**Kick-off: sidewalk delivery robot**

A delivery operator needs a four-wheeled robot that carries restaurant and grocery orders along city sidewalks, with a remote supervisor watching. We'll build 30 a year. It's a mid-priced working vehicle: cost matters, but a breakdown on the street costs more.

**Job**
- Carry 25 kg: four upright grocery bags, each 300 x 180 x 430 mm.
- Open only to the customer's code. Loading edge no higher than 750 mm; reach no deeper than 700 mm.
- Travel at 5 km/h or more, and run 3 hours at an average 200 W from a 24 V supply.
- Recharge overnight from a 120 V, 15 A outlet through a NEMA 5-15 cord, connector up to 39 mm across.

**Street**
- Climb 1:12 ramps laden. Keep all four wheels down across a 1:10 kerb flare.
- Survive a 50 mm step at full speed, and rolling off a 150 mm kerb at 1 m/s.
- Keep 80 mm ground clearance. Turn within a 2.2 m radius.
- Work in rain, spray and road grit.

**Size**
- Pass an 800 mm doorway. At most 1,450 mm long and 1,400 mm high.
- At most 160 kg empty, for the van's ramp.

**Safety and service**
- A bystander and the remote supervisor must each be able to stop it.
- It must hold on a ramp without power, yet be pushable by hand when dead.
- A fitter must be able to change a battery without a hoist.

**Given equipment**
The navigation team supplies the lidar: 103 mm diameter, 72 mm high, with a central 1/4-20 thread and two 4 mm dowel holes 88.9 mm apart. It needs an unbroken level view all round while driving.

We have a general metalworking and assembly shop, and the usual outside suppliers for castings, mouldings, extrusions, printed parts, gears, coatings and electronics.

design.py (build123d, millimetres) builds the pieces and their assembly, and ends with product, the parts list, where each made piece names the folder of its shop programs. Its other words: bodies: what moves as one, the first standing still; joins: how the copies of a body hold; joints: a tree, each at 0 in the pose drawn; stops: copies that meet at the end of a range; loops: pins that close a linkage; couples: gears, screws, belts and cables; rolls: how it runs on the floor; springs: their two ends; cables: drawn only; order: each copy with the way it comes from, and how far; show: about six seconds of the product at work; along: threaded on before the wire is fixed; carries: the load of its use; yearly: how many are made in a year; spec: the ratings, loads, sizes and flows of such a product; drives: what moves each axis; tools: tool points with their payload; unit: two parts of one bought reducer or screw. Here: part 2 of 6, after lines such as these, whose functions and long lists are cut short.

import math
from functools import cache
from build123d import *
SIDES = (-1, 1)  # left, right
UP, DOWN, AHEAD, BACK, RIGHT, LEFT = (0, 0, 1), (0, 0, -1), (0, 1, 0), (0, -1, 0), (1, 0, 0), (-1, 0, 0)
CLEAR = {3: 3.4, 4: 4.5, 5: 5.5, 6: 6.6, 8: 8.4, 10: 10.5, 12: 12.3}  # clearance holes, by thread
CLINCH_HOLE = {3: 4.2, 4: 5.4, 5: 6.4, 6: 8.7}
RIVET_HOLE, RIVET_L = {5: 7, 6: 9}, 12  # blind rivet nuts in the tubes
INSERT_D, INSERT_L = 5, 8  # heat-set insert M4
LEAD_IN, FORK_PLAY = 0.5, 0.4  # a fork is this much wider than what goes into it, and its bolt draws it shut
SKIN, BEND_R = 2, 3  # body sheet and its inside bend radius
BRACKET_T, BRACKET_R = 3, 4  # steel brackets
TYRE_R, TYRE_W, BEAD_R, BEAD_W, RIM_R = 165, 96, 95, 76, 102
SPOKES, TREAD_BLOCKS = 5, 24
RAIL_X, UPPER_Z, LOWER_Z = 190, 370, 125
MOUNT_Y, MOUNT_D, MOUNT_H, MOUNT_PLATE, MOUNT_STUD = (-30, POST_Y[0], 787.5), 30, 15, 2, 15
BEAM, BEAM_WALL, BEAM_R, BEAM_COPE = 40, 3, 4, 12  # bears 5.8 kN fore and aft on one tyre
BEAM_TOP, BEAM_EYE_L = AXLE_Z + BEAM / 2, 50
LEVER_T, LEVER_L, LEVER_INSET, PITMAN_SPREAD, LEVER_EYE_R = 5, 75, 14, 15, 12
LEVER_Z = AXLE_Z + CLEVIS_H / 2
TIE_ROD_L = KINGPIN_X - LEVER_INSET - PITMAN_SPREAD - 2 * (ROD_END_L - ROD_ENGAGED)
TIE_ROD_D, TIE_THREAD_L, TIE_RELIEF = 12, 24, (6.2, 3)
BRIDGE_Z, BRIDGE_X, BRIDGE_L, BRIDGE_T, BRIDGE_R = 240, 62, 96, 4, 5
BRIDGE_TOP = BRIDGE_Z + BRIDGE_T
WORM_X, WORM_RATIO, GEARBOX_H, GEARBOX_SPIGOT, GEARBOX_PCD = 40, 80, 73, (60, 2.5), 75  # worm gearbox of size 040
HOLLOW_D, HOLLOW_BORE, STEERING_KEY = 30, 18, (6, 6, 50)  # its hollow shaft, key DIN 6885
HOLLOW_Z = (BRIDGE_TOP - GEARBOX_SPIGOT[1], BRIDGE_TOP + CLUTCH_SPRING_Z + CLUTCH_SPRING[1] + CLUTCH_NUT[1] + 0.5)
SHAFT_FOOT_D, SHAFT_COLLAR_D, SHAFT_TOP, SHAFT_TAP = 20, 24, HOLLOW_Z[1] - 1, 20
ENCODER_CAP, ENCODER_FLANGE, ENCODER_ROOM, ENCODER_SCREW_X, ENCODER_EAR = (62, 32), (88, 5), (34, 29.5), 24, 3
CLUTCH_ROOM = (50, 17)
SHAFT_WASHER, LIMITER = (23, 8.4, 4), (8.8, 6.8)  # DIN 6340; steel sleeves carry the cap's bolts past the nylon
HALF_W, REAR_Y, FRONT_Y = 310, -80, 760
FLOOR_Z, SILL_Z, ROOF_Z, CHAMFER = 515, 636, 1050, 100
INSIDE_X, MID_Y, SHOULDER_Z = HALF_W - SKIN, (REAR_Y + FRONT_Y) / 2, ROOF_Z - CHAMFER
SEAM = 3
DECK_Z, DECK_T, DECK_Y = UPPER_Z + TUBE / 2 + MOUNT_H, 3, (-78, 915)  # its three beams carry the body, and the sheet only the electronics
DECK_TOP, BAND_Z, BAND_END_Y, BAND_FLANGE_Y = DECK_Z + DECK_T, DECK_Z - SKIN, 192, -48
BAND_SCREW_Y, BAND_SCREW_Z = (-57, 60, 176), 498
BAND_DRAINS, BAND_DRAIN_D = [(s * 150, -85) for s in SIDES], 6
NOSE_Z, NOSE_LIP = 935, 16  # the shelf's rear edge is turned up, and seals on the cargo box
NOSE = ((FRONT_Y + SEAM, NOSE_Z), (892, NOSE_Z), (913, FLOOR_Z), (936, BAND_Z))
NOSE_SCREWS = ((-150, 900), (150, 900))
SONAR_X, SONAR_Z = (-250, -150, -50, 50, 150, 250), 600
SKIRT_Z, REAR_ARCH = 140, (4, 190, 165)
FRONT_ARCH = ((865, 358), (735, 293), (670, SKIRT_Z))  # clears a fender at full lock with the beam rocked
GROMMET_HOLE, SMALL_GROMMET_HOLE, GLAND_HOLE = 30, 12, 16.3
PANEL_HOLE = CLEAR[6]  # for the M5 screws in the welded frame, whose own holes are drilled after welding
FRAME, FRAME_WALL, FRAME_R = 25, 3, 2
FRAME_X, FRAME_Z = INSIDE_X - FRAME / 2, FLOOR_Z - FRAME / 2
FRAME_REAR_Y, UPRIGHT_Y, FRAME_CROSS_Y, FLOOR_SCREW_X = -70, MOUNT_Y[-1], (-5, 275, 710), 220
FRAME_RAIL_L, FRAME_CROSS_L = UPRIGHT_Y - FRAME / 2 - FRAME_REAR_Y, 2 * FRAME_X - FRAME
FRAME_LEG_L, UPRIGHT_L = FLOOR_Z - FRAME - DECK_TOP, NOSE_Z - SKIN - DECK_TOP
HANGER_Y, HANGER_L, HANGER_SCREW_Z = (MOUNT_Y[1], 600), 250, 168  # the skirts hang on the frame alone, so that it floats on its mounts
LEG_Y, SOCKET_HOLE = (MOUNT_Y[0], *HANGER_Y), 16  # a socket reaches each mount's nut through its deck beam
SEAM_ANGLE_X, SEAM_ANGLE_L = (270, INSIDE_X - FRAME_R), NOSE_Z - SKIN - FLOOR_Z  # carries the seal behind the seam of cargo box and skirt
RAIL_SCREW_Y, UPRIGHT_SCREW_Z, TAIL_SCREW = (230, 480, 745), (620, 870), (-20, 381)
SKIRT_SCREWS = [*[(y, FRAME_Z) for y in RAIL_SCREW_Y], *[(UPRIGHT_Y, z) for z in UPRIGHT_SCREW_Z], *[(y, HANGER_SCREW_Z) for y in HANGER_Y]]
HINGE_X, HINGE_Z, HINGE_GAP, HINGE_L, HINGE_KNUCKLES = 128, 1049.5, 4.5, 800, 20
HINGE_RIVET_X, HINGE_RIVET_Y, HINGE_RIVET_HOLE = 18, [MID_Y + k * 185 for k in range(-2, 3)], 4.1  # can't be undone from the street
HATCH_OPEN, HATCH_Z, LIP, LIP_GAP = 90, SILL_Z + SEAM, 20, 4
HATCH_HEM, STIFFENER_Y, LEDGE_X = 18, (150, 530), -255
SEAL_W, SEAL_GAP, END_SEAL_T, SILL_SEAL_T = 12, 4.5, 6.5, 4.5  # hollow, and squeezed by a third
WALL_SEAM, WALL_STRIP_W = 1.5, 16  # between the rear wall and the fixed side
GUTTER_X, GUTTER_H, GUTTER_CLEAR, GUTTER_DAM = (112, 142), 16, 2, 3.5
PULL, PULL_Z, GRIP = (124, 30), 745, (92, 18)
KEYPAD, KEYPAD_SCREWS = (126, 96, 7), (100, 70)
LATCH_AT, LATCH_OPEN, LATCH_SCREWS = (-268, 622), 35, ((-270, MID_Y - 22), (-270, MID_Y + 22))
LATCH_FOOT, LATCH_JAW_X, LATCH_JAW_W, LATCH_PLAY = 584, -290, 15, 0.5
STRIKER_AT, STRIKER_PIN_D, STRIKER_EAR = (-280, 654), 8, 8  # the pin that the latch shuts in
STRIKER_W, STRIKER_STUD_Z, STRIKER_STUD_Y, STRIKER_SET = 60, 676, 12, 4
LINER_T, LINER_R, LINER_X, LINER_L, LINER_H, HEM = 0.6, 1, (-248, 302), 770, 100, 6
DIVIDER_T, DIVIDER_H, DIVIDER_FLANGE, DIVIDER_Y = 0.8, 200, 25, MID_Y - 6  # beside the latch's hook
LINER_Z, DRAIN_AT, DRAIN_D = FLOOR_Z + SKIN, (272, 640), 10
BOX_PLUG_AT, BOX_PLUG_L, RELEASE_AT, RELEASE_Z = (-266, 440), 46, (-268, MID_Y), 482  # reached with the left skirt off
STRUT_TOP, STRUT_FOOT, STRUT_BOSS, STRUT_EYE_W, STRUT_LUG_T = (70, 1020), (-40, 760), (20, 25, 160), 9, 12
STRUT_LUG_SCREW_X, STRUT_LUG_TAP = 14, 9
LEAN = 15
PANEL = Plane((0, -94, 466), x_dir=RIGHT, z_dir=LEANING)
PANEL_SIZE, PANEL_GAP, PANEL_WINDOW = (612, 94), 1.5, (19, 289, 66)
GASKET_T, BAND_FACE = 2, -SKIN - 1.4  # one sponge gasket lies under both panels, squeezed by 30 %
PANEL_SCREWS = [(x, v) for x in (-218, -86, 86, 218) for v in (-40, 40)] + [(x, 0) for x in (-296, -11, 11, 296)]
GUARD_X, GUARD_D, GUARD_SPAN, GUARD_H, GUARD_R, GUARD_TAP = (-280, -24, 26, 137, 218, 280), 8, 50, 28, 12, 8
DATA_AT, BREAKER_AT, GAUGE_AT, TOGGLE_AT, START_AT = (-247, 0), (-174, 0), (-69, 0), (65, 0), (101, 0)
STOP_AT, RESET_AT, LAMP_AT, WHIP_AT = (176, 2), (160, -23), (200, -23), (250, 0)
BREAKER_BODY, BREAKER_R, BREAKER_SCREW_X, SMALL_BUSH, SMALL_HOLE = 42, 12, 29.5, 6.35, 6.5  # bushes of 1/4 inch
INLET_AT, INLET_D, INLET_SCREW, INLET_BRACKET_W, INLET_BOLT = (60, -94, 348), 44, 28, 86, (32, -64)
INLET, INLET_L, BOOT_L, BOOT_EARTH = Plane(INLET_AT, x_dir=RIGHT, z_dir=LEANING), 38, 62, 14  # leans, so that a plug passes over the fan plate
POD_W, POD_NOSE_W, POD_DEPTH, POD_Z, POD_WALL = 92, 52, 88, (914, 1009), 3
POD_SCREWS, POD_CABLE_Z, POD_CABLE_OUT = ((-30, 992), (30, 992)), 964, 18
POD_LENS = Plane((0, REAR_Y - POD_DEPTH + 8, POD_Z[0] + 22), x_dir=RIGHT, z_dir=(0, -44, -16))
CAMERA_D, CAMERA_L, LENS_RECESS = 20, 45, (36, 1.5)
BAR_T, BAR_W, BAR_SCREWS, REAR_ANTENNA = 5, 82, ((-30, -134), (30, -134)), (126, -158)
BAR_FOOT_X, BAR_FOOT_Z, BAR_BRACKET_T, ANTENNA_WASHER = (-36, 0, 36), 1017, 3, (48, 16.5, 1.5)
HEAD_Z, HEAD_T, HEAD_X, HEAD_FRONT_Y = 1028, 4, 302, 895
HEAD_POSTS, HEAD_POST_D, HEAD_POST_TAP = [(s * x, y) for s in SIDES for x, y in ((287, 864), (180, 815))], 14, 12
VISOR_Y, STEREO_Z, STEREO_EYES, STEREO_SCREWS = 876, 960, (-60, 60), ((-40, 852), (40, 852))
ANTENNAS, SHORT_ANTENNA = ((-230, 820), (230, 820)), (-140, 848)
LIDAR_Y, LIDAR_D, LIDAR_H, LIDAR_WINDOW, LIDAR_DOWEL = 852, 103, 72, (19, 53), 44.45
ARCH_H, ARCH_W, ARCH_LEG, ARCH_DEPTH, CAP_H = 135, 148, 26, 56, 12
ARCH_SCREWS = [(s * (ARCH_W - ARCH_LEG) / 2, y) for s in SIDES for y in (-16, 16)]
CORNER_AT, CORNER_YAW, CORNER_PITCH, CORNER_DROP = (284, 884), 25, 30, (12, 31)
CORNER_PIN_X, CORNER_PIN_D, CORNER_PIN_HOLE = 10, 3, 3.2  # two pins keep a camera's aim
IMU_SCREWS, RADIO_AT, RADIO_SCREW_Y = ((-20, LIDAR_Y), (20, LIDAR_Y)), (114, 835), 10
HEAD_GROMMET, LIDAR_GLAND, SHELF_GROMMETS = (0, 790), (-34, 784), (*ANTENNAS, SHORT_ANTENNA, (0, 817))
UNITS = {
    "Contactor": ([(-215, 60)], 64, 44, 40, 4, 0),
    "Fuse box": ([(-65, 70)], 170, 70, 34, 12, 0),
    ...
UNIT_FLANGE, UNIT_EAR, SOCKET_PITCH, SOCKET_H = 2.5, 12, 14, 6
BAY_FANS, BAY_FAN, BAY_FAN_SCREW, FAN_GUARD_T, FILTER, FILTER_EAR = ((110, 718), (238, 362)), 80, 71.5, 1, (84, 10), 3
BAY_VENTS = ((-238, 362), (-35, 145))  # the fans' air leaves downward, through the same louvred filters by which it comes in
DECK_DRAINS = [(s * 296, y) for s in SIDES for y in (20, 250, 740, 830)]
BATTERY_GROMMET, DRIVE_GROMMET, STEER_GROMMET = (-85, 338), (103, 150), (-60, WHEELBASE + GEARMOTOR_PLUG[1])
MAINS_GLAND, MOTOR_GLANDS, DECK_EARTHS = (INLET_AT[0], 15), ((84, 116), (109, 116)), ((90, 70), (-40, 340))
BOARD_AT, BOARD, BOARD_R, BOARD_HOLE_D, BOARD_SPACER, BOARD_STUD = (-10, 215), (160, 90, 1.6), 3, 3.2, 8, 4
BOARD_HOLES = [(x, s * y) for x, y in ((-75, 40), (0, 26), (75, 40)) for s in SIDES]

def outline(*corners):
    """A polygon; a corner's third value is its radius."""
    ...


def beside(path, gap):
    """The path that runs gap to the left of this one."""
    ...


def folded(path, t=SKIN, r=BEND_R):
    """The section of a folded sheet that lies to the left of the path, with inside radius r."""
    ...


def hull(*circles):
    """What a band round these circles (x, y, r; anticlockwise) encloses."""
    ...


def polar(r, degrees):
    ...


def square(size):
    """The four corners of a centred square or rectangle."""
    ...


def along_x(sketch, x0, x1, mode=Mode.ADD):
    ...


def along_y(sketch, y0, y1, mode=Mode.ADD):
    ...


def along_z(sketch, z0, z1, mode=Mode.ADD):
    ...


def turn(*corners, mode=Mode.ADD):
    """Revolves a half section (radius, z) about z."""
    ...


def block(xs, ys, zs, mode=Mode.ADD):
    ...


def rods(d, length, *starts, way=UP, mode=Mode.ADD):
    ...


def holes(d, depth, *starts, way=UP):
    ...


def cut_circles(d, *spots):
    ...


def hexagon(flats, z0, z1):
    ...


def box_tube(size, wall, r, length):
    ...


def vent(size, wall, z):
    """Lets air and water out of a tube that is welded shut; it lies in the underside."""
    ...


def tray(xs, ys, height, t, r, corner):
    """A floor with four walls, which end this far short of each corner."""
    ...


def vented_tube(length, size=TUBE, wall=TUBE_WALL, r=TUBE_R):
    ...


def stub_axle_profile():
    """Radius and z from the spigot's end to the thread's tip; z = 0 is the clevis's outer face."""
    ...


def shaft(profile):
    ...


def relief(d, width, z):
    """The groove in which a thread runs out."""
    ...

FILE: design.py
def make_stub_axle():
    with BuildPart() as stub:
        shaft(stub_axle_profile())
    return stub.part


def lever(shape, pivot_d, eyes):
    with BuildPart() as arm:
        with BuildSketch():
            add(shape)
            Circle(pivot_d / 2, mode=Mode.SUBTRACT)
            with Locations(*eyes):
                Circle(8.2 / 2, mode=Mode.SUBTRACT)
        extrude(amount=LEVER_T / 2, both=True)
    return arm.part


def make_steering_arm():
    eye = (-LEVER_INSET, -LEVER_L)
    return lever(hull((0, 0, 16), (*eye, LEVER_EYE_R), (4, -60, 8)), CLEAR[12], [eye])


def make_pitman_arm():
    eyes = [(s * PITMAN_SPREAD, -LEVER_L) for s in SIDES]
    return lever(hull((0, 0, 17), *[(*eye, LEVER_EYE_R) for eye in eyes]), SHAFT_FOOT_D + 0.2, eyes)


def steering_shaft_profile():
    """Radius and height above the ground: the foot in the arm, the collar, and the seat in the gearbox's hollow shaft."""
    foot, collar, seat, arm_top = SHAFT_FOOT_D / 2, SHAFT_COLLAR_D / 2, (HOLLOW_BORE - 0.02) / 2, LEVER_Z + LEVER_T
    return [(foot - LEAD_IN, LEVER_Z), (foot, LEVER_Z + LEAD_IN), (foot, arm_top), (collar, arm_top), (collar, HOLLOW_Z[0]), (seat, HOLLOW_Z[0]), (seat, SHAFT_TOP - 1), (seat - 1, SHAFT_TOP)]


STEERING_KEY_Z, STEERING_KEY_FLOOR = BRIDGE_TOP + 30, HOLLOW_BORE / 2 - 3.5


def make_steering_shaft():
    with BuildPart() as spindle:
        shaft(steering_shaft_profile())
        with BuildSketch(Plane.YZ.offset(STEERING_KEY_FLOOR)):
            with Locations((0, STEERING_KEY_Z)):
                SlotOverall(STEERING_KEY[2], STEERING_KEY[0], rotation=90)
        extrude(amount=STEERING_KEY[1], mode=Mode.SUBTRACT)
        holes(8, SHAFT_TAP, (0, 0, SHAFT_TOP), way=DOWN)
    return spindle.part


def tie_rod_profile():
    shoulder = TIE_THREAD_L + TIE_RELIEF[1]
    half = [(3, 0), (4, 1), (4, shoulder), (TIE_ROD_D / 2 - LEAD_IN, shoulder), (TIE_ROD_D / 2, shoulder + LEAD_IN)]
    return half + [(r, TIE_ROD_L - z) for r, z in half[::-1]]


def make_tie_rod():
    with BuildPart() as rod:
        shaft(tie_rod_profile())
        relief(*TIE_RELIEF, TIE_THREAD_L)
        relief(*TIE_RELIEF, TIE_ROD_L - TIE_THREAD_L - TIE_RELIEF[1])
    return rod.part


GEARBOX_BOLTS = [polar(GEARBOX_PCD / 2, angle) for angle in (45, 225, 135, 315)]


def make_steering_bridge():
    """Is welded on the beam, and takes the gearbox by its spigot; the shaft comes in through the slot."""
    x, foot, bend = BRIDGE_X, BEAM_TOP - BRIDGE_Z, BRIDGE_X - BRIDGE_R - 2 * BRIDGE_T
    quarter = [(x, BEAM / 2), (bend, BEAM / 2), (GEARBOX_PCD / 2, BRIDGE_L / 2, 8)]
    half = quarter + [(-c[0], *c[1:]) for c in quarter[::-1]]
    with BuildPart() as bridge:
        along_y(folded([(x, foot), (x, BRIDGE_T), (-x, BRIDGE_T), (-x, foot)], BRIDGE_T, BRIDGE_R), -BRIDGE_L / 2, BRIDGE_L / 2)
        along_z(outline(*half, *[(-c[0], -c[1], *c[2:]) for c in half]), foot, BRIDGE_T, Mode.INTERSECT)
        with BuildSketch():
            Circle(GEARBOX_SPIGOT[0] / 2 + 0.15)
            Rectangle(SHAFT_COLLAR_D + 2, BRIDGE_L, align=(Align.CENTER, Align.MIN))
            with Locations(*GEARBOX_BOLTS):
                Circle(CLEAR[6] / 2)
        extrude(amount=BRIDGE_T, mode=Mode.SUBTRACT)
    return bridge.part


def make_encoder_cap():
    """Sits on the gearbox's upper spigot, covers the torque limiter's nut, and holds the encoder over the shaft's magnet without touching it."""
    (d, h), (spigot_d, spigot_h) = ENCODER_CAP, GEARBOX_SPIGOT
    with BuildPart() as cap:
        rods(*ENCODER_FLANGE, (0, 0, 0))
        rods(d, h, (0, 0, 0))
        holes(spigot_d + 0.3, spigot_h + 0.3, (0, 0, 0))
        chamfer(cap.faces().sort_by(Axis.Z)[0].inner_wires().edges(), LEAD_IN)
        holes(*CLUTCH_ROOM, (0, 0, 0))
        holes(*ENCODER_ROOM, (0, 0, 0))
        holes(LIMITER[0], ENCODER_FLANGE[1], *[(*spot, 0) for spot in GEARBOX_BOLTS[:2]])
        holes(INSERT_D, INSERT_L + 2, *[(s * ENCODER_SCREW_X, 0, h) for s in SIDES], way=DOWN)
    return cap.part


# ======== Deck and body frame


def unit_ears(length, width):
    return [(s * (length + UNIT_EAR) / 2, y) for s in SIDES for y in ((0,) if width < 90 else (10 - width / 2, width / 2 - 10))]


UNIT_SCREWS = [(x + dx, y + dy) for spots, length, width, *_ in UNITS.values() for x, y in spots for dx, dy in unit_ears(length, width)]
FILTERS = BAY_FANS + BAY_VENTS
BAY_FAN_SCREWS, FILTER_SCREWS = ([(x + s * BAY_FAN_SCREW / 2, y + k * s * BAY_FAN_SCREW / 2) for x, y in spots for s in SIDES] for k, spots in ((1, BAY_FANS), (-1, FILTERS)))
BOARD_SCREWS = [(BOARD_AT[0] + x, BOARD_AT[1] + y) for x, y in BOARD_HOLES]
INLET_BOLTS, INLET_EARTH = [(INLET_AT[0] + s * INLET_BOLT[0], INLET_BOLT[1]) for s in SIDES], (INLET_AT[0], INLET_BOLT[1])
MOUNTS = [(s * RAIL_X, y) for s in SIDES for y in MOUNT_Y]
DECK_GROMMETS, DECK_GLANDS = (BATTERY_GROMMET, DRIVE_GROMMET, STEER_GROMMET), (MAINS_GLAND, *MOTOR_GLANDS)


def make_deck():
    with BuildPart() as deck:
        with BuildSketch():
            with Locations((0, sum(DECK_Y) / 2)):
                RectangleRounded(2 * INSIDE_X, DECK_Y[1] - DECK_Y[0], 4)
            cut_circles(CLEAR[6], *MOUNTS)
            cut_circles(GROMMET_HOLE, *DECK_GROMMETS)
            cut_circles(GLAND_HOLE, *DECK_GLANDS)
            cut_circles(DRAIN_D + 2, DRAIN_AT)
            cut_circles(8, *DECK_DRAINS)
            cut_circles(4, *UNIT_SCREWS, *BAY_FAN_SCREWS, *FILTER_SCREWS, *NOSE_SCREWS, *INLET_BOLTS, INLET_EARTH, *DECK_EARTHS)
            cut_circles(3, *BOARD_SCREWS)
            with Locations(*[(x + dx, y) for x, y in FILTERS for dx in (-6, 6, -18, 18)]):
                SlotOverall(60, 7, rotation=90, mode=Mode.SUBTRACT)
        extrude(amount=DECK_T)
    return deck.part


def make_deck_beam():
    """Lies on the deck from leg to leg, over two rubber mounts."""
    mounts = [FRAME_CROSS_L / 2 + s * RAIL_X for s in SIDES]
    with BuildPart() as beam:
        box_tube(FRAME, FRAME_WALL, FRAME_R, FRAME_CROSS_L)
        holes(CLEAR[6], FRAME_WALL, *[(0, -FRAME / 2, z) for z in mounts], way=AHEAD)
        holes(SOCKET_HOLE, FRAME_WALL, *[(0, FRAME / 2, z) for z in mounts], way=BACK)
    return beam.part


def make_seam_angle():
    """Closes the gap between an upright and the cargo box; what comes in at the seam runs down outside its seal, and out over the rail."""
    (inner, outer), y = SEAM_ANGLE_X, FRONT_Y + SEAM
    with BuildPart() as angle:
        along_z(folded([(inner, y), (outer, y), (outer, UPRIGHT_Y - FRAME / 2)]), -SEAM_ANGLE_L / 2, SEAM_ANGLE_L / 2)
    return angle.part


def make_frame_rail():
    with BuildPart() as rail:
        box_tube(FRAME, FRAME_WALL, FRAME_R, FRAME_RAIL_L)
        holes(RIVET_HOLE[5], FRAME, *[(-FRAME / 2, 0, y - FRAME_REAR_Y) for y in RAIL_SCREW_Y], way=RIGHT)
        holes(RIVET_HOLE[5], FRAME, *[(-FRAME / 2, FRAME_Z - BAND_SCREW_Z, y - FRAME_REAR_Y) for y in BAND_SCREW_Y], way=RIGHT)
    return rail.part


def make_frame_cross_member():
    with BuildPart() as member:
        box_tube(FRAME, FRAME_WALL, FRAME_R, FRAME_CROSS_L)
        holes(RIVET_HOLE[5], FRAME_WALL, *[(0, FRAME / 2, FRAME_CROSS_L / 2 + s * FLOOR_SCREW_X) for s in SIDES], way=BACK)
        vent(FRAME, FRAME_WALL, FRAME_CROSS_L / 2)
    return member.part


def make_frame_leg():
    return vented_tube(FRAME_LEG_L, FRAME, FRAME_WALL, FRAME_R)


def make_upright():
    with BuildPart() as upright:
        box_tube(FRAME, FRAME_WALL, FRAME_R, UPRIGHT_L)
        holes(RIVET_HOLE[5], FRAME_WALL, *[(FRAME / 2, 0, z - DECK_TOP) for z in UPRIGHT_SCREW_Z], way=LEFT)
    return upright.part


def make_skirt_hanger():
    with BuildPart() as hanger:
        box_tube(FRAME, FRAME_WALL, FRAME_R, HANGER_L)
        holes(RIVET_HOLE[5], FRAME_WALL, (FRAME / 2, 0, HANGER_SCREW_Z - DECK_Z + HANGER_L), way=LEFT)
    return hanger.part


def make_skirt_bracket():
    with BuildPart() as bracket:
        along_y(folded([(0, -28), (0, 0), (-28, 0)]), -18, 18)
        holes(CLINCH_HOLE[5], SKIN, (0, 0, TAIL_SCREW[1] - DECK_Z), way=LEFT)
    return bracket.part


# ======== Lower skin


def make_skirt():
    """One flat side from the tail to the sensor head; its sketch lies in y and z."""
    arch_y, arch_z, arch_r = REAR_ARCH
    tail, step, top = BAND_Z - SEAM, BAND_END_Y + SEAM, FLOOR_Z - SEAM
    arch_end = (arch_y + polar(arch_r, 80)[0], arch_z + polar(arch_r, 80)[1])
    with BuildPart() as skirt:
        with BuildSketch():
            with BuildLine():
                Polyline(arch_end, (-91, 375), (-94, tail), (step, tail), (step, top), (NOSE[0][0], top), *NOSE, (938, 387), FRONT_ARCH[0])
                ThreePointArc(*FRONT_ARCH)
                Polyline(FRONT_ARCH[-1], (arch_y + arch_r, SKIRT_Z), (arch_y + arch_r, arch_z))
                RadiusArc((arch_y + arch_r, arch_z), arch_end, -arch_r)
            make_face()
            cut_circles(PANEL_HOLE, *SKIRT_SCREWS, TAIL_SCREW)
        extrude(amount=SKIN / 2, both=True)
    return skirt.part


def band_section():
    """The band's tail in y and z, from its top edge round to the flange under the deck."""
    behind = lambda v: tuple(PANEL.from_local_coords((0, v, BAND_FACE)))[1:]
    return [behind(49), behind(-52), (-101, BAND_Z), (BAND_FLANGE_Y, BAND_Z)]


def panel_windows():
    inner, outer, height = PANEL_WINDOW
    with BuildSketch() as windows:
        with Locations(*[(s * (inner + outer) / 2, 0) for s in SIDES]):
            RectangleRounded(outer - inner, height, 3)
    return windows.sketch


def make_band_tail():
    """Carries the two panels, whose fittings reach through its windows."""
    with BuildPart() as band:
        along_x(folded(band_section()), -INSIDE_X, INSIDE_X)
        with BuildSketch(PANEL.offset(BAND_FACE)):
            add(panel_windows())
            with Locations(*PANEL_SCREWS):
                Circle(CLINCH_HOLE[4] / 2)
        extrude(amount=-SKIN, mode=Mode.SUBTRACT)
        holes(CLEAR[4], SKIN, *[(x, y, BAND_Z) for x, y in (*INLET_BOLTS, INLET_EARTH)])
        holes(BAND_DRAIN_D, SKIN, *[(x, y, BAND_Z) for x, y in BAND_DRAINS])
    return band.part


def make_panel_gasket():
    """Sticks on the band, and is as thick as it is before the panels squeeze it."""
    with BuildPart() as gasket:
        with BuildSketch():
            RectangleRounded(*PANEL_SIZE, 3)
            add(panel_windows(), mode=Mode.SUBTRACT)
            cut_circles(CLEAR[4], *PANEL_SCREWS)
        extrude(amount=GASKET_T)
    return gasket.part


def make_band_side():
    top, knee, foot, _ = band_section()
    with BuildPart() as side:
        with BuildSketch():
            add(outline(top, (*knee, BEND_R + SKIN), (*foot, BEND_R + SKIN), (BAND_END_Y, BAND_Z), (BAND_END_Y, top[1])))
            cut_circles(PANEL_HOLE, *[(y, BAND_SCREW_Z) for y in BAND_SCREW_Y])
        extrude(amount=SKIN / 2, both=True)
    return side.part


GUARD_SCREWS = [(x, s * GUARD_SPAN / 2) for x in GUARD_X for s in SIDES]
BREAKER_SCREWS = [(BREAKER_AT[0] + s * BREAKER_SCREW_X, BREAKER_AT[1]) for s in SIDES]


def panel_half(side):
    w, h = PANEL_SIZE
    with BuildSketch() as half:
        with Locations((side * (w + PANEL_GAP) / 4, 0)):
            RectangleRounded((w - PANEL_GAP) / 2, h, 3)
        cut_circles(CLEAR[4], *[(x, v) for x, v in PANEL_SCREWS + GUARD_SCREWS if x * side > 0])
    return half.sketch


def make_service_panel():
    with BuildPart() as panel:
        with BuildSketch():
            add(panel_half(-1))
            cut_circles(CLINCH_HOLE[4], *BREAKER_SCREWS)
            cut_circles(22.3, DATA_AT)
            cut_circles(52.5, GAUGE_AT)
            with Locations(BREAKER_AT):
                RectangleRounded(BREAKER_BODY + 1, BREAKER_BODY + 1, BREAKER_R + 0.5, mode=Mode.SUBTRACT)
        extrude(amount=-SKIN)
    return panel.part


def make_switch_panel():
    with BuildPart() as panel:
        with BuildSketch():
            add(panel_half(1))
            cut_circles(16.3, START_AT)
            cut_circles(22.3, STOP_AT)
            cut_circles(SMALL_HOLE, TOGGLE_AT, RESET_AT, LAMP_AT, WHIP_AT)
        extrude(amount=-SKIN)
    return panel.part


def make_guard():
    half = GUARD_SPAN / 2
    with BuildPart() as guard:
        with BuildLine(Plane.YZ) as path:
            FilletPolyline((-half, 0), (-half, GUARD_H), (half, GUARD_H), (half, 0), radius=GUARD_R)
        with BuildSketch(Plane((0, -half, 0))):
            Circle(GUARD_D / 2)
        sweep(path=path.line)
        holes(4, GUARD_TAP, *[(0, s * half, 0) for s in SIDES])
    return guard.part


def make_inlet_bracket():
    top, half = (BAND_Z - INLET_AT[2]) / math.cos(math.radians(LEAN)), INLET_BRACKET_W / 2
    on_face = lambda v: tuple(INLET.from_local_coords((0, v)))[1:]
    with BuildPart() as bracket:
        along_x(folded([(INLET_BOLT[1] + 10, BAND_Z), on_face(top), on_face(-40)]), INLET_AT[0] - half, INLET_AT[0] + half)
        extrude(INLET * outline((-half, 2 * top), (-half, 20), (-22, -35, 20), (22, -35, 20), (half, 20), (half, 2 * top)), amount=top, both=True, mode=Mode.INTERSECT)
        holes(INLET_D, SKIN, INLET_AT, way=-INLET.z_dir)
        holes(CLINCH_HOLE[3], SKIN, *[INLET.from_local_coords((0, s * INLET_SCREW)) for s in SIDES], way=-INLET.z_dir)
        holes(CLEAR[4], SKIN, *[(x, y, BAND_Z) for x, y in (*INLET_BOLTS, INLET_EARTH)], way=DOWN)
    return bracket.part


def nose_face(x, z):
    """The plane of the nose's raked front at that place, facing forward."""
    (y0, z0), (y1, z1) = NOSE[1:3]
    return Plane((x, y0 + (y1 - y0) * (z0 - z) / (z0 - z1), z), x_dir=LEFT, z_dir=(0, z0 - z1, y1 - y0))


SHELF_SCREWS, NOSE_W = [(s * FLOOR_SCREW_X, UPRIGHT_Y) for s in SIDES], 2 * INSIDE_X - 1


def make_nose():
    shelf, lip = lambda spots: [(x, y, NOSE_Z) for x, y in spots], NOSE[0][0] + SKIN
    with BuildPart() as nose:
        along_x(folded([(NOSE_SCREWS[0][1] - 13, BAND_Z), *NOSE[:0:-1], (lip, NOSE_Z), (lip, NOSE_Z + NOSE_LIP)]), -NOSE_W / 2, NOSE_W / 2)
        holes(PANEL_HOLE, SKIN, *shelf(SHELF_SCREWS), way=DOWN)
        holes(CLEAR[5], SKIN, *shelf(HEAD_POSTS), way=DOWN)
        holes(CLEAR[4], SKIN, *shelf(STEREO_SCREWS), *[(x, y, DECK_Z) for x, y in NOSE_SCREWS], way=DOWN)
        holes(GROMMET_HOLE, SKIN, *shelf(SHELF_GROMMETS), way=DOWN)
        holes(16.3, SKIN, *[nose_face(x, SONAR_Z).origin for x in SONAR_X], way=-nose_face(0, SONAR_Z).z_dir)
    return nose.part


# ======== Cargo box and hatch


def hatch_line(inset, end_x, foot_z=HATCH_Z):
    """The hatch's section in x and z, from the hinge down to its edge, inset from the outside."""
    (_, roof), top, shoulder, (side, _) = beside([(end_x, ROOF_Z), (CHAMFER - HALF_W, ROOF_Z), (-HALF_W, SHOULDER_Z), (-HALF_W, foot_z)], inset)
    return [(end_x, roof), top, shoulder, (side, foot_z)]


def rounded(line, r):
    return [line[0], *[(*corner, r) for corner in line[1:-1]], line[-1]]


FIXED_SIDE = [(HALF_W, FLOOR_Z), (HALF_W, SHOULDER_Z), (HALF_W - CHAMFER, ROOF_Z), (HINGE_X + HINGE_GAP, ROOF_Z)]
FLOOR_SCREWS = [(s * FLOOR_SCREW_X, y) for s in SIDES for y in FRAME_CROSS_Y]
SHELL_Y = (REAR_Y + SKIN, FRONT_Y - SKIN)


def make_cargo_floor():
    """Floor, sill and the ledge that carries the latch."""
    with BuildPart() as floor:
        along_y(folded([(LEDGE_X, SILL_Z), (-HALF_W, SILL_Z), (-HALF_W, FLOOR_Z), (INSIDE_X, FLOOR_Z)]), *SHELL_Y)
        holes(PANEL_HOLE, SKIN, *[(x, y, FLOOR_Z) for x, y in FLOOR_SCREWS])
        holes(SMALL_GROMMET_HOLE, SKIN, (*RELEASE_AT, FLOOR_Z))
        holes(22.3, SKIN, (*BOX_PLUG_AT, FLOOR_Z))
        holes(DRAIN_D + 2, SKIN, (*DRAIN_AT, FLOOR_Z))
        holes(CLEAR[4], SKIN, *[(x, y, SILL_Z) for x, y in LATCH_SCREWS], way=DOWN)
        block((LATCH_JAW_X - LATCH_PLAY, LEDGE_X), [MID_Y + s * (LATCH_JAW_W / 2 + LATCH_PLAY) for s in SIDES], (SILL_Z - SKIN, SILL_Z), Mode.SUBTRACT)
    return floor.part


def make_fixed_side():
    with BuildPart() as side:
        along_y(folded(FIXED_SIDE), REAR_Y, FRONT_Y)
        holes(HINGE_RIVET_HOLE, SKIN, *[(HINGE_X + HINGE_RIVET_X, y, ROOF_Z) for y in HINGE_RIVET_Y], way=DOWN)
    return side.part


def end_outline(seam=0):
    """An end wall in x and z; on the hatch's side it steps back for the lip."""
    right = rounded(beside(FIXED_SIDE, SKIN + seam), BEND_R)[:-1]
    return outline((-HALF_W, FLOOR_Z, BEND_R + SKIN), *right, (HINGE_X, ROOF_Z - SKIN - seam), *hatch_line(LIP + LIP_GAP, HINGE_X, SILL_Z), (-HALF_W, SILL_Z, BEND_R + SKIN))


def make_rear_wall():
    with BuildPart() as wall:
        with BuildSketch():
            add(end_outline(WALL_SEAM))
            with Locations((0, FLOOR_Z)):
                Rectangle(GRIP[0], 2 * GRIP[1], mode=Mode.SUBTRACT)
            cut_circles(GROMMET_HOLE, (0, POD_CABLE_Z))
            cut_circles(CLEAR[4], *POD_SCREWS)
            cut_circles(CLINCH_HOLE[4], *[(x, BAR_FOOT_Z) for x in BAR_FOOT_X])
        extrude(amount=SKIN)
    return wall.part


def make_wall_strip():
    """Is welded to rear wall and fixed side behind their seam, from the floor up to the gutter."""
    line = [(HALF_W, LINER_Z), *FIXED_SIDE[1:-1], (GUTTER_X[1], ROOF_Z)]
    with BuildPart() as strip:
        extrude(outline(*rounded(beside(line, SKIN), BEND_R), *rounded(beside(line, SKIN + WALL_STRIP_W), BEND_R)[::-1]), amount=SKIN)
    return strip.part


def make_front_wall():
    with BuildPart() as wall:
        extrude(end_outline(), amount=SKIN)
    return wall.part


def make_wall_flange():
    """Stands behind an end wall's edge and carries the end seal."""
    with BuildPart() as flange:
        extrude(folded(hatch_line(LIP + SEAL_GAP, GUTTER_X[0], SILL_Z)), amount=SEAL_W)
    return flange.part


def make_lip_flange():
    """Stands behind the hatch's lip and presses on the end seal."""
    with BuildPart() as flange:
        extrude(folded(hatch_line(LIP - SKIN, GUTTER_X[0] - 4)), amount=SEAL_W)
    return flange.part


def make_gutter():
    """Catches the rain that passes the hinge. It is welded tight to both end walls, and runs out over them, under each lip."""
    (x0, x1), foot = GUTTER_X, ROOF_Z - LIP - LIP_GAP - SKIN
    with BuildPart() as gutter:
        along_y(folded([(x0, foot + GUTTER_H), (x0, foot), (x1, foot), (x1, foot + GUTTER_H)]), *SHELL_Y)
        for y in SHELL_Y:
            block((x0, x0 + BEND_R + 2 * SKIN), (y - GUTTER_CLEAR, y + GUTTER_CLEAR), (foot + SKIN + GUTTER_DAM, foot + GUTTER_H), Mode.SUBTRACT)
    return gutter.part


def hem(face, way, height, t):
    """The section of a wall's top edge, turned over beside this face so that it can't cut."""
    with BuildSketch() as section:
        with Locations((face + way * t, height)):
            Circle(2 * t)
            Circle(t, mode=Mode.SUBTRACT)
            Rectangle(4 * t, 2 * t, align=(Align.CENTER, Align.MAX), mode=Mode.SUBTRACT)
        with Locations((face + way * 2.5 * t, height)):
            Rectangle(t, HEM, align=(Align.CENTER, Align.MAX))
    return section.sketch


def make_liner():
    # The four corners are welded shut after folding and are drawn open
    xs, ys, corner = LINER_X, (MID_Y - LINER_L / 2, MID_Y + LINER_L / 2), LINER_R + 2 * LINER_T
    with BuildPart() as liner:
        tray(xs, ys, LINER_H, LINER_T, LINER_R, corner)
        for s, x, y in zip(SIDES, xs, ys):
            along_y(hem(x, s, LINER_H, LINER_T), ys[0] + corner, ys[1] - corner)
            along_x(hem(y, s, LINER_H, LINER_T), xs[0] + corner, xs[1] - corner)
        holes(PANEL_HOLE, LINER_T, *[(x, y, 0) for x, y in FLOOR_SCREWS])
        holes(DRAIN_D, LINER_T, (*DRAIN_AT, 0))
    return liner.part


def make_divider():
    """Flanged all round and spot welded to the liner's floor and walls; the flanges that a hand meets are hemmed."""
    t, xs, ys = DIVIDER_T, (LINER_X[0] + LINER_T, LINER_X[1] - LINER_T), (0, DIVIDER_H)
    corner = LINER_R + 4 * t
    with BuildPart() as divider:
        tray(xs, ys, DIVIDER_FLANGE, t, LINER_R, corner)
        for s, x in zip(SIDES, xs):
            along_y(hem(x - s * t, -s, DIVIDER_FLANGE, t), LINER_H, DIVIDER_H - corner)
        along_x(hem(DIVIDER_H - t, -1, DIVIDER_FLANGE, t), xs[0] + corner, xs[1] - corner)
    return divider.part


def make_strut_boss():
    """A bar that spreads a gas spring's push over the end wall; y = 0 lies on the wall."""
    with BuildPart() as boss:
        Box(*STRUT_BOSS, align=(Align.CENTER, Align.MIN, Align.CENTER))
        holes(6, STRUT_BOSS[1], (0, 0, 0), way=AHEAD)
    return boss.part


def make_strut_lug():
    rise = ROOF_Z - SKIN - STRUT_TOP[1]
    with BuildPart() as plate:
        with BuildSketch():
            add(outline((-24, rise), (-13, -11, 9), (13, -11, 9), (24, rise)))
            cut_circles(6, (0, 0))
        extrude(amount=STRUT_LUG_T)
        holes(4, STRUT_LUG_TAP, *[(s * STRUT_LUG_SCREW_X, rise, STRUT_LUG_T / 2) for s in SIDES], way=BACK)
    return plate.part


KEYPAD_PLANE = Plane((CHAMFER / 2 - HALF_W, MID_Y, ROOF_Z - CHAMFER / 2), x_dir=BACK, z_dir=(-1, 0, 1))
STRUT_LUG_SCREWS = [(STRUT_TOP[0] + s * STRUT_LUG_SCREW_X, y - k * (STRUT_BOSS[1] - STRUT_LUG_T / 2)) for k, y in zip(SIDES, SHELL_Y) for s in SIDES]
PULL_PLANE = Plane((-INSIDE_X, MID_Y, PULL_Z), x_dir=AHEAD, z_dir=RIGHT)


def make_hatch():
    with BuildPart() as hatch:
        along_y(folded([*hatch_line(0, HINGE_X - HINGE_GAP), (HATCH_HEM - HALF_W, HATCH_Z)]), *SHELL_Y)
        holes(HINGE_RIVET_HOLE, SKIN, *[(HINGE_X - HINGE_RIVET_X, y, ROOF_Z) for y in HINGE_RIVET_Y], way=DOWN)
        holes(CLEAR[4], SKIN, *[(x, y, ROOF_Z) for x, y in STRUT_LUG_SCREWS], way=DOWN)
        holes(5, SKIN, *[(-HALF_W, MID_Y + s * STRIKER_STUD_Y, STRIKER_STUD_Z) for s in SIDES], way=RIGHT)
        with BuildSketch(PULL_PLANE):
            RectangleRounded(*PULL, 2)
        extrude(amount=-SKIN, mode=Mode.SUBTRACT)
        with BuildSketch(KEYPAD_PLANE):
            Circle(14 / 2)
            with Locations(*square(KEYPAD_SCREWS)):
                Circle(CLEAR[3] / 2)
        extrude(amount=-SKIN, mode=Mode.SUBTRACT)
    return hatch.part


def make_hatch_lip():
    end = HINGE_X - HINGE_GAP
    foot, *inside = hatch_line(LIP, end)[::-1]
    with BuildPart() as lip:
        extrude(outline(*rounded(hatch_line(0, end), BEND_R + SKIN), (*foot, BEND_R + SKIN), *inside), amount=SKIN)
    return lip.part

def make_hatch_stiffener():
    end, foot = HINGE_X - 36, HATCH_Z + 30
    with BuildPart() as rib:
        extrude(outline(*rounded(hatch_line(SKIN, end, foot), BEND_R), *rounded(hatch_line(SKIN + LIP, end, foot + LIP), 10)[::-1]), amount=SKIN / 2, both=True)
    return rib.part


def make_striker():
    """A channel whose cheeks carry the pin, so that the latch pulls in line with the studs; its slots set the seals' squeeze."""
    (x, z), half, ear = STRIKER_AT, STRIKER_W / 2, STRIKER_EAR
    tip, foot, top = x + ear, z - ear, STRIKER_STUD_Z + 12
    with BuildPart() as striker:
        along_z(folded([(tip, half), (-INSIDE_X, half), (-INSIDE_X, -half), (tip, -half)], BRACKET_T, BRACKET_R), foot, top)
        along_y(outline((-INSIDE_X, foot), (tip, foot, ear - 2), (tip, z + ear, ear - 2), (x - 2 * ear, top), (-INSIDE_X, top)), -half, half, Mode.INTERSECT)
        holes(STRIKER_PIN_D + 0.2, STRIKER_W, (x, -half, z), way=AHEAD)
        with BuildSketch(Plane.YZ.offset(-INSIDE_X)):
            with Locations(*[(s * STRIKER_STUD_Y, STRIKER_STUD_Z) for s in SIDES]):
                SlotCenterToCenter(STRIKER_SET, CLEAR[5], rotation=90)
        extrude(amount=BRACKET_T, mode=Mode.SUBTRACT)
    return striker.part


def make_striker_pin():
    with BuildPart() as pin:
        Cylinder(STRIKER_PIN_D / 2, STRIKER_W)
    return pin.part


def make_pull_pocket():
    """The pocket behind the hatch's finger slot; it reaches up behind the skin for the fingertips."""
    (w, h), reach, depth, wall = PULL, 16, 22, 2
    with BuildPart() as pull:
        with BuildSketch():
            with Locations((0, reach / 2)):
                RectangleRounded(w + 20, h + reach + 20, 6)
        extrude(amount=wall)
        with BuildSketch():
            with Locations((0, reach / 2)):
                RectangleRounded(w + 2 * wall, h + reach + 2 * wall, 2 + wall)
        extrude(amount=depth + wall)
        with BuildSketch():
            with Locations((0, reach / 2)):
                RectangleRounded(w, h + reach, 2)
        extrude(amount=depth, mode=Mode.SUBTRACT)
    return pull.part


def make_grip_pocket():
    """The pocket behind the notch by which the cargo box is lifted off."""
    (w, h), depth, wall = GRIP, 16, 2
    with BuildPart() as grip:
        block((-w / 2 - 10, w / 2 + 10), (0, wall), (0, h + 10))
        block((-w / 2 - wall, w / 2 + wall), (0, depth + wall), (0, h + wall))
        block((-w / 2, w / 2), (0, depth), (1, h), Mode.SUBTRACT)
    return grip.part


# ======== Rear pod and antenna bar


def pod_body(inset, mode):
    """The pod as its three outlines give it; y = 0 is the rear wall."""
    (low, high), half, nose = POD_Z, POD_W / 2, POD_NOSE_W / 2
    side = beside([(1, high), (-22, high), (-60, high - 22), (-POD_DEPTH, low + 44), (16 - POD_DEPTH, low), (1, low + 12)], inset)
    plan = beside([(-half, 1), (-half, -42), (-nose, -POD_DEPTH - 1), (nose, -POD_DEPTH - 1), (half, -42), (half, 1)], inset)
    back = beside([(-half - 1, high + 1), (-half - 1, low + 26), (-nose + 2, low - 1), (nose - 2, low - 1), (half + 1, low + 26), (half + 1, high + 1)], inset)
    with BuildPart() as body:
        along_x(outline(*side), -half, half)
        along_z(outline(*plan), low, high, Mode.INTERSECT)
        along_y(outline(back[0], (*back[1], 40), *back[2:4], (*back[4], 40), back[5]), -POD_DEPTH, 0, Mode.INTERSECT)
    add(body.part, mode=mode)


def make_pod():
    lens = POD_LENS.origin - Vector(0, REAR_Y, 0)
    with BuildPart() as pod:
        pod_body(0, Mode.ADD)
        pod_body(POD_WALL, Mode.SUBTRACT)
        for x, z in POD_SCREWS:
            block((x - 6, x + 6), (-16, 0), (z - 6, POD_Z[1] - 1))
        rods(CAMERA_D + 6, 22, lens - POD_LENS.z_dir, way=-POD_LENS.z_dir)
        holes(CAMERA_D + 0.3, CAMERA_L, lens + POD_LENS.z_dir, way=-POD_LENS.z_dir)
        holes(LENS_RECESS[0], 2 * LENS_RECESS[1], lens + POD_LENS.z_dir * LENS_RECESS[1], way=-POD_LENS.z_dir)
        holes(INSERT_D, INSERT_L + 2, *[(x, 0, z) for x, z in POD_SCREWS], way=BACK)
        holes(7, POD_W, (-POD_W / 2, -POD_CABLE_OUT, POD_CABLE_Z), way=RIGHT)
    return pod.part


def make_bar_bracket():
    with BuildPart() as bracket:
        along_x(folded([(REAR_Y, POD_Z[1] + 1), (REAR_Y, 1030), (REAR_Y - 36, ROOF_Z), (REAR_Y - 66, ROOF_Z)], BAR_BRACKET_T), -POD_W / 2, POD_W / 2)
        holes(CLEAR[4], BAR_BRACKET_T, *[(x, REAR_Y, BAR_FOOT_Z) for x in BAR_FOOT_X], way=BACK)
        holes(CLEAR[4], BAR_BRACKET_T, *[(x, y, ROOF_Z) for x, y in BAR_SCREWS], way=DOWN)
    return bracket.part


def make_antenna_bar():
    x, y = REAR_ANTENNA
    with BuildPart() as bar:
        with BuildSketch():
            with BuildLine(mode=Mode.PRIVATE) as spine:
                ThreePointArc((-x, y), (0, REAR_Y - 8 - BAR_W / 2), (x, y))
            SlotArc(spine.wire(), BAR_W)
            cut_circles(16.3, (-x, y), (x, y))
            cut_circles(4, *BAR_SCREWS)
        extrude(amount=BAR_T)
    return bar.part


# ======== Sensor head

VISOR_PLAN = [(228, FRONT_Y + 9), (HEAD_X - 2, FRONT_Y + 9), (HEAD_X - 2, 838), (225, VISOR_Y)]


def visor_port(side):
    """Where a corner camera's lead goes through the visor; z points outward."""
    start, end = (Vector(side * x, y, 1006) for x, y in VISOR_PLAN[2:])
    return Plane(start + (end - start) * 0.4, z_dir=(end - start).cross(Vector(UP)) * side)


def make_visor():
    foot, half = NOSE_Z, 100
    with BuildPart() as visor:
        along_z(folded(VISOR_PLAN + [(-x, y) for x, y in VISOR_PLAN[::-1]]), foot, HEAD_Z)
        block((-half - SKIN, half + SKIN), (VISOR_Y - SKIN, VISOR_Y), (foot, foot + BEND_R + 2 * SKIN), Mode.SUBTRACT)
        along_x(folded([(VISOR_Y - 38, foot), (VISOR_Y, foot), (VISOR_Y, foot + 12)]), -half, half)
        holes(22, SKIN, *[(x, VISOR_Y, STEREO_Z) for x in STEREO_EYES], way=BACK)
        holes(CLEAR[4], SKIN, *[(x, y, foot) for x, y in STEREO_SCREWS])
        for port in map(visor_port, SIDES):
            holes(SMALL_GROMMET_HOLE, SKIN, port.origin, way=-port.z_dir)
    return visor.part


HEAD_POST_L = HEAD_Z - NOSE_Z


def make_head_post():
    with BuildPart() as post:
        Cylinder(HEAD_POST_D / 2, HEAD_POST_L, align=(Align.CENTER, Align.CENTER, Align.MIN))
        chamfer(post.edges().filter_by(GeomType.CIRCLE), LEAD_IN)
        holes(5, HEAD_POST_TAP, (0, 0, 0))
        holes(5, HEAD_POST_TAP, (0, 0, HEAD_POST_L), way=DOWN)
    return post.part


CORNERS = [(s * CORNER_AT[0], CORNER_AT[1]) for s in SIDES]
CORNER_PINS = [(x + dx, y + dy) for s, (x, y) in zip(SIDES, CORNERS) for dx, dy in (polar(k * CORNER_PIN_X, -s * CORNER_YAW) for k in SIDES)]
RADIO_SCREWS = [(RADIO_AT[0], RADIO_AT[1] + s * RADIO_SCREW_Y) for s in SIDES]


def make_head_plate():
    rear = FRONT_Y + SEAM
    with BuildPart() as plate:
        with BuildSketch():
            add(outline((-HEAD_X, rear, 4), (HEAD_X, rear, 4), (HEAD_X, HEAD_FRONT_Y, 14), (-HEAD_X, HEAD_FRONT_Y, 14)))
            cut_circles(CLEAR[5], *HEAD_POSTS)
            cut_circles(16.3, *ANTENNAS, SHORT_ANTENNA)
            cut_circles(GROMMET_HOLE, HEAD_GROMMET)
            cut_circles(GLAND_HOLE, LIDAR_GLAND)
            cut_circles(CORNER_PIN_HOLE, *CORNER_PINS)
            cut_circles(CLEAR[4], *CORNERS, *IMU_SCREWS, *RADIO_SCREWS, *[(x, LIDAR_Y + y) for x, y in ARCH_SCREWS])
        extrude(amount=HEAD_T)
    return plate.part


LIDAR_SEAT_T = 9


def make_lidar_arch():
    out, inner, rise = ARCH_W / 2, ARCH_W / 2 - ARCH_LEG, 86
    half = [(inner - 20, rise, 12), (inner, rise - 20, 12), (inner, 0), (out, 0), (out, rise - 8, 12), (out - 36, rise + 26)]
    with BuildPart() as arch:
        along_y(outline(*half, *[(-c[0], *c[1:]) for c in half[::-1]]), -ARCH_DEPTH / 2, ARCH_DEPTH / 2)
        turn((0, rise + 2), (ARCH_DEPTH / 2 - 1, rise + 2), (LIDAR_D / 2 - 2, rise + 14), (LIDAR_D / 2 - 2, ARCH_H - 1), (LIDAR_D / 2 - 3, ARCH_H), (0, ARCH_H))
        holes(44, ARCH_H - LIDAR_SEAT_T, (0, 0, 0))
        holes(6.6, ARCH_H, (0, 0, 0))  # the lidar's 1/4-20 screw
        holes(4.1, 8, *[(s * LIDAR_DOWEL, 0, ARCH_H) for s in SIDES], way=DOWN)
        holes(INSERT_D, INSERT_L + 2, *[(x, y, 0) for x, y in ARCH_SCREWS])
    return arch.part


def make_lidar_cap():
    r = LIDAR_D / 2 + 2
    with BuildPart() as cap:
        turn((0, CAP_H), (22, CAP_H, 20), (r, -1, 6), (r, -10), (r - 1.8, -10), (r - 1.8, 0), (0, 0))
        with Locations(Pos(*polar(r, 235), -10) * Rot(0, 0, 235)):
            Box(8, 4, 18, mode=Mode.SUBTRACT)
    return cap.part


CORNER_LENS = Plane((0, CORNER_DROP[0], -CORNER_DROP[1]), x_dir=RIGHT, z_dir=(0, *polar(1, -CORNER_PITCH)))


def make_camera_mount():
    with BuildPart() as mount:
        along_x(outline((-7, 0), (7, 0), (20, -22), (6, -22), (-7, -13)), -7, 7)
        with BuildSketch():
            SlotCenterToCenter(2 * CORNER_PIN_X, 8)
        extrude(amount=-4)
        rods(CORNER_PIN_D, HEAD_T - 1, *[(s * CORNER_PIN_X, 0, 0) for s in SIDES])
        rods(CAMERA_D + 6, 16, CORNER_LENS.origin - CORNER_LENS.z_dir * 8, way=CORNER_LENS.z_dir)
        holes(CAMERA_D + 0.3, 60, CORNER_LENS.origin - CORNER_LENS.z_dir * 30, way=CORNER_LENS.z_dir)
        holes(INSERT_D, INSERT_L + 1, (0, 0, 0), way=DOWN)
    return mount.part


def make_controller_board():
    with BuildPart() as board:
        with BuildSketch():
            RectangleRounded(*BOARD[:2], BOARD_R)
            cut_circles(BOARD_HOLE_D, *BOARD_HOLES)
        extrude(amount=BOARD[2])
    return board.part


# ======== Bought: fasteners and bearings

BUTTON_HEAD = {3: (5.7, 1.65), 4: (7.6, 2.2), 5: (9.5, 2.75), 6: (10.5, 3.3)}
NUT = {4: (7, 3.2, 5), 5: (8, 4.7, 6.2), 6: (10, 5.2, 7), 8: (13, 6.8, 9.2), 10: (16, 8.4, 11.4), 12: (18, 10.8, 14.4)}  # flats, hexagon, height
KEY_SIZE = {3: 2, 4: 2.5, 5: 3, 6: 4, 6.35: 4.8, 8: 6, 10: 8}


def shank(d, length):
    return [(0, -length), (0.39 * d, -length), (d / 2, 0.11 * d - length), (d / 2, 0)]


def make_button_screw(d, length):
    head, height = BUTTON_HEAD[d]
    with BuildPart() as screw:
        turn(*shank(d, length), (head / 2, 0), (head / 2, 0.15 * height), (0.42 * head, 0.55 * height), (0.22 * head, height), (0, height))
        with BuildSketch(Plane.XY.offset(height)):
            RegularPolygon(KEY_SIZE[d] * 0.45, 6, major_radius=False)
        extrude(amount=-0.7 * height, mode=Mode.SUBTRACT)
    return screw.part


def make_cap_screw(d, length):
    head = {6: 10, 6.35: 9.5, 8: 13, 10: 16}[d]
    with BuildPart() as screw:
        turn(*shank(d, length), (head / 2, 0), (head / 2, 0.9 * d), (head / 2 - 0.1 * d, d), (0, d))
        with BuildSketch(Plane.XY.offset(d)):
            RegularPolygon(KEY_SIZE[d] / 2, 6, major_radius=False)
        extrude(amount=-0.55 * d, mode=Mode.SUBTRACT)
    return screw.part


def make_shoulder_screw(d, length, thread_d, thread_l, head_d, head_h):
    """z = 0 is the shoulder's foot."""
    r, top = (d - 0.02) / 2, length + head_h
    with BuildPart() as screw:
        turn(*shank(thread_d, thread_l), (r - 0.3, 0), (r, 0.3), (r, length), (head_d / 2, length), (head_d / 2, top), (0, top))
        with BuildSketch(Plane.XY.offset(top)):
            RegularPolygon(d / 4, 6, major_radius=False)
        extrude(amount=-0.6 * head_h, mode=Mode.SUBTRACT)
    return screw.part


def make_rivet(d, grip):
    """As set, with a head at each end."""
    rim, head = 0.875 * d, 0.6 * d
    with BuildPart() as rivet:
        with BuildSketch(Plane.XZ):
            with BuildLine():
                Polyline((rim, 0), (d / 2, 0), (d / 2, -grip), (rim, -grip))
                for z, way in ((0, 1), (-grip, -1)):
                    TangentArc((0, z + way * head), (rim, z), tangent=(1, 0))
                Line((0, head), (0, -grip - head))
            make_face()
        revolve(axis=Axis.Z)
    return rivet.part


def make_pin(d, length):
    """A stud, dowel or set screw, from z = 0 up."""
    with BuildPart() as pin:
        turn((0, 0), (d / 2, 0), (d / 2, length - 0.12 * d), (0.38 * d, length), (0, length))
    return pin.part


def make_set_screw(d, length):
    with BuildPart() as screw:
        turn(*shank(d, length), (0, 0))
    return screw.part


def make_nut(d, flats, height):
    with BuildPart() as nut:
        hexagon(flats, 0, height)
        holes(d, height, (0, 0, 0))
    return nut.part


def make_lock_nut(d):
    flats, steel, height = NUT[d]
    with BuildPart() as nut:
        hexagon(flats, 0, steel)
        turn((0, steel), (0.47 * flats, steel), (0.4 * flats, height), (0, height))
        holes(d, height, (0, 0, 0))
    return nut.part


def make_ring(outer, bore, z0, z1):
    with BuildPart() as plain:
        turn((bore / 2, z0), (outer / 2, z0), (outer / 2, z1), (bore / 2, z1))
    return plain.part


def make_clinch_nut(d, outer, height):
    with BuildPart() as nut:
        turn((d / 2, -0.9), (CLINCH_HOLE[d] / 2, -0.9), (CLINCH_HOLE[d] / 2, 0), (outer / 2, 0), (outer / 2, height), (d / 2, height))
    return nut.part


def make_inner_ring(bore, outer, width):
    return make_ring(bore + 0.32 * (outer - bore), bore, 0, width)


def make_outer_ring(bore, outer, width):
    return make_ring(outer, bore + 0.32 * (outer - bore) + 0.1, 0, width)


def make_key(width, height, length):
    with BuildPart() as key:
        with BuildSketch():
            SlotOverall(length, width)
        extrude(amount=height)
    return key.part


def make_grommet(hole, cables=()):
    r = hole / 2
    with BuildPart() as grommet:
        turn((r - 2, -6), (r, -5), (r, 0), (r + 3, 0), (r + 3, 1), (r + 2, 2), (r - 2, 2))
        if cables:
            rods(hole - 4, 2, (0, 0, 0))
        for x, y, d in cables:
            holes(d, 2, (x, y, 0))
    return grommet.part


def make_gland():
    with BuildPart() as gland:
        turn((0, -8), (8, -8), (8, 0), (7.6, 0), (7.6, 5.5), (10.6, 5.5), (10.6, 19), (10, 20), (7.6, 25), (0, 25))
        hexagon(19, 0, 3.5)
        holes(10, 33, (0, 0, -8))
    return gland.part


# A lug's screw size, palm width and thickness, and how far off, how thick and how high its barrel stands
BATTERY_LUG, TERMINAL_FUSE, EARTH_LUG = (6, 13, 2, 16, 9, 18), (6, 13, 2, 22, 22, 22), (4, 8, 1, 10, 5, 12)


def make_lug(d, width, t, reach, barrel, height):
    """A ring terminal bent up square, or a fuse on such a palm; the barrel stands toward -x."""
    with BuildPart() as terminal:
        with BuildSketch():
            with Locations((-reach / 2, 0)):
                SlotCenterToCenter(reach, width)
            cut_circles(CLEAR[d], (0, 0))
        extrude(amount=t)
        rods(barrel, height, (-reach, 0, 0))
    return terminal.part


def make_drain_spout():
    """Leads what is spilt in the liner down past the electronics."""
    r, length = DRAIN_D / 2, LINER_Z - DECK_Z + 12
    with BuildPart() as spout:
        turn((r - 1.5, -length), (r, -length), (r, 0), (r + 4, 0), (r + 3, 0.8), (r - 1.5, 0.8))
    return spout.part


def make_rubber_mount():
    """The rubber between a mount's two plates."""
    r, h = MOUNT_D / 2, MOUNT_H - 2 * MOUNT_PLATE
    with BuildPart() as mount:
        turn((0, 0), (r, 0), (r - 2, h / 2), (r, h), (0, h))
    return mount.part


def make_mount_stud():
    with BuildPart() as stud:
        turn(*shank(6, MOUNT_STUD), (MOUNT_D / 2, 0), (MOUNT_D / 2, MOUNT_PLATE), (0, MOUNT_PLATE))
    return stud.part


def make_board_spacer():
    with BuildPart() as post:
        hexagon(5.5, 0, BOARD_SPACER)
        rods(3, BOARD_STUD, (0, 0, 0), way=DOWN)
        holes(3, 6, (0, 0, BOARD_SPACER), way=DOWN)
    return post.part


# ======== Bought: wheels; z runs outward along the axle


@cache
def make_tyre():
    half, bead = TYRE_W / 2, BEAD_W / 2
    with BuildPart() as tyre:
        with BuildSketch(Plane.XZ):
            with BuildLine():
                Polyline((RIM_R, -bead), (BEAD_R, -bead), (BEAD_R, bead), (RIM_R, bead))
                for s in SIDES:
                    ThreePointArc((RIM_R, s * bead), (126, s * half), (146, s * (half - 6)))
                ThreePointArc((146, 6 - half), (TYRE_R, 0), (146, half - 6))
            make_face()
            with Locations(*[(TYRE_R + 2, s * 9) for s in SIDES]):
                Rectangle(12, 3.5, mode=Mode.SUBTRACT)
        revolve(axis=Axis.Z)
        with PolarLocations(0, TREAD_BLOCKS):
            with Locations(*[Pos(160, 0, s * 29) * Rot(0, -s * 30, 0) * Rot(s * 40, 0, 0) for s in SIDES]):
                Box(12, 3, 36, mode=Mode.SUBTRACT)
    return tyre.part
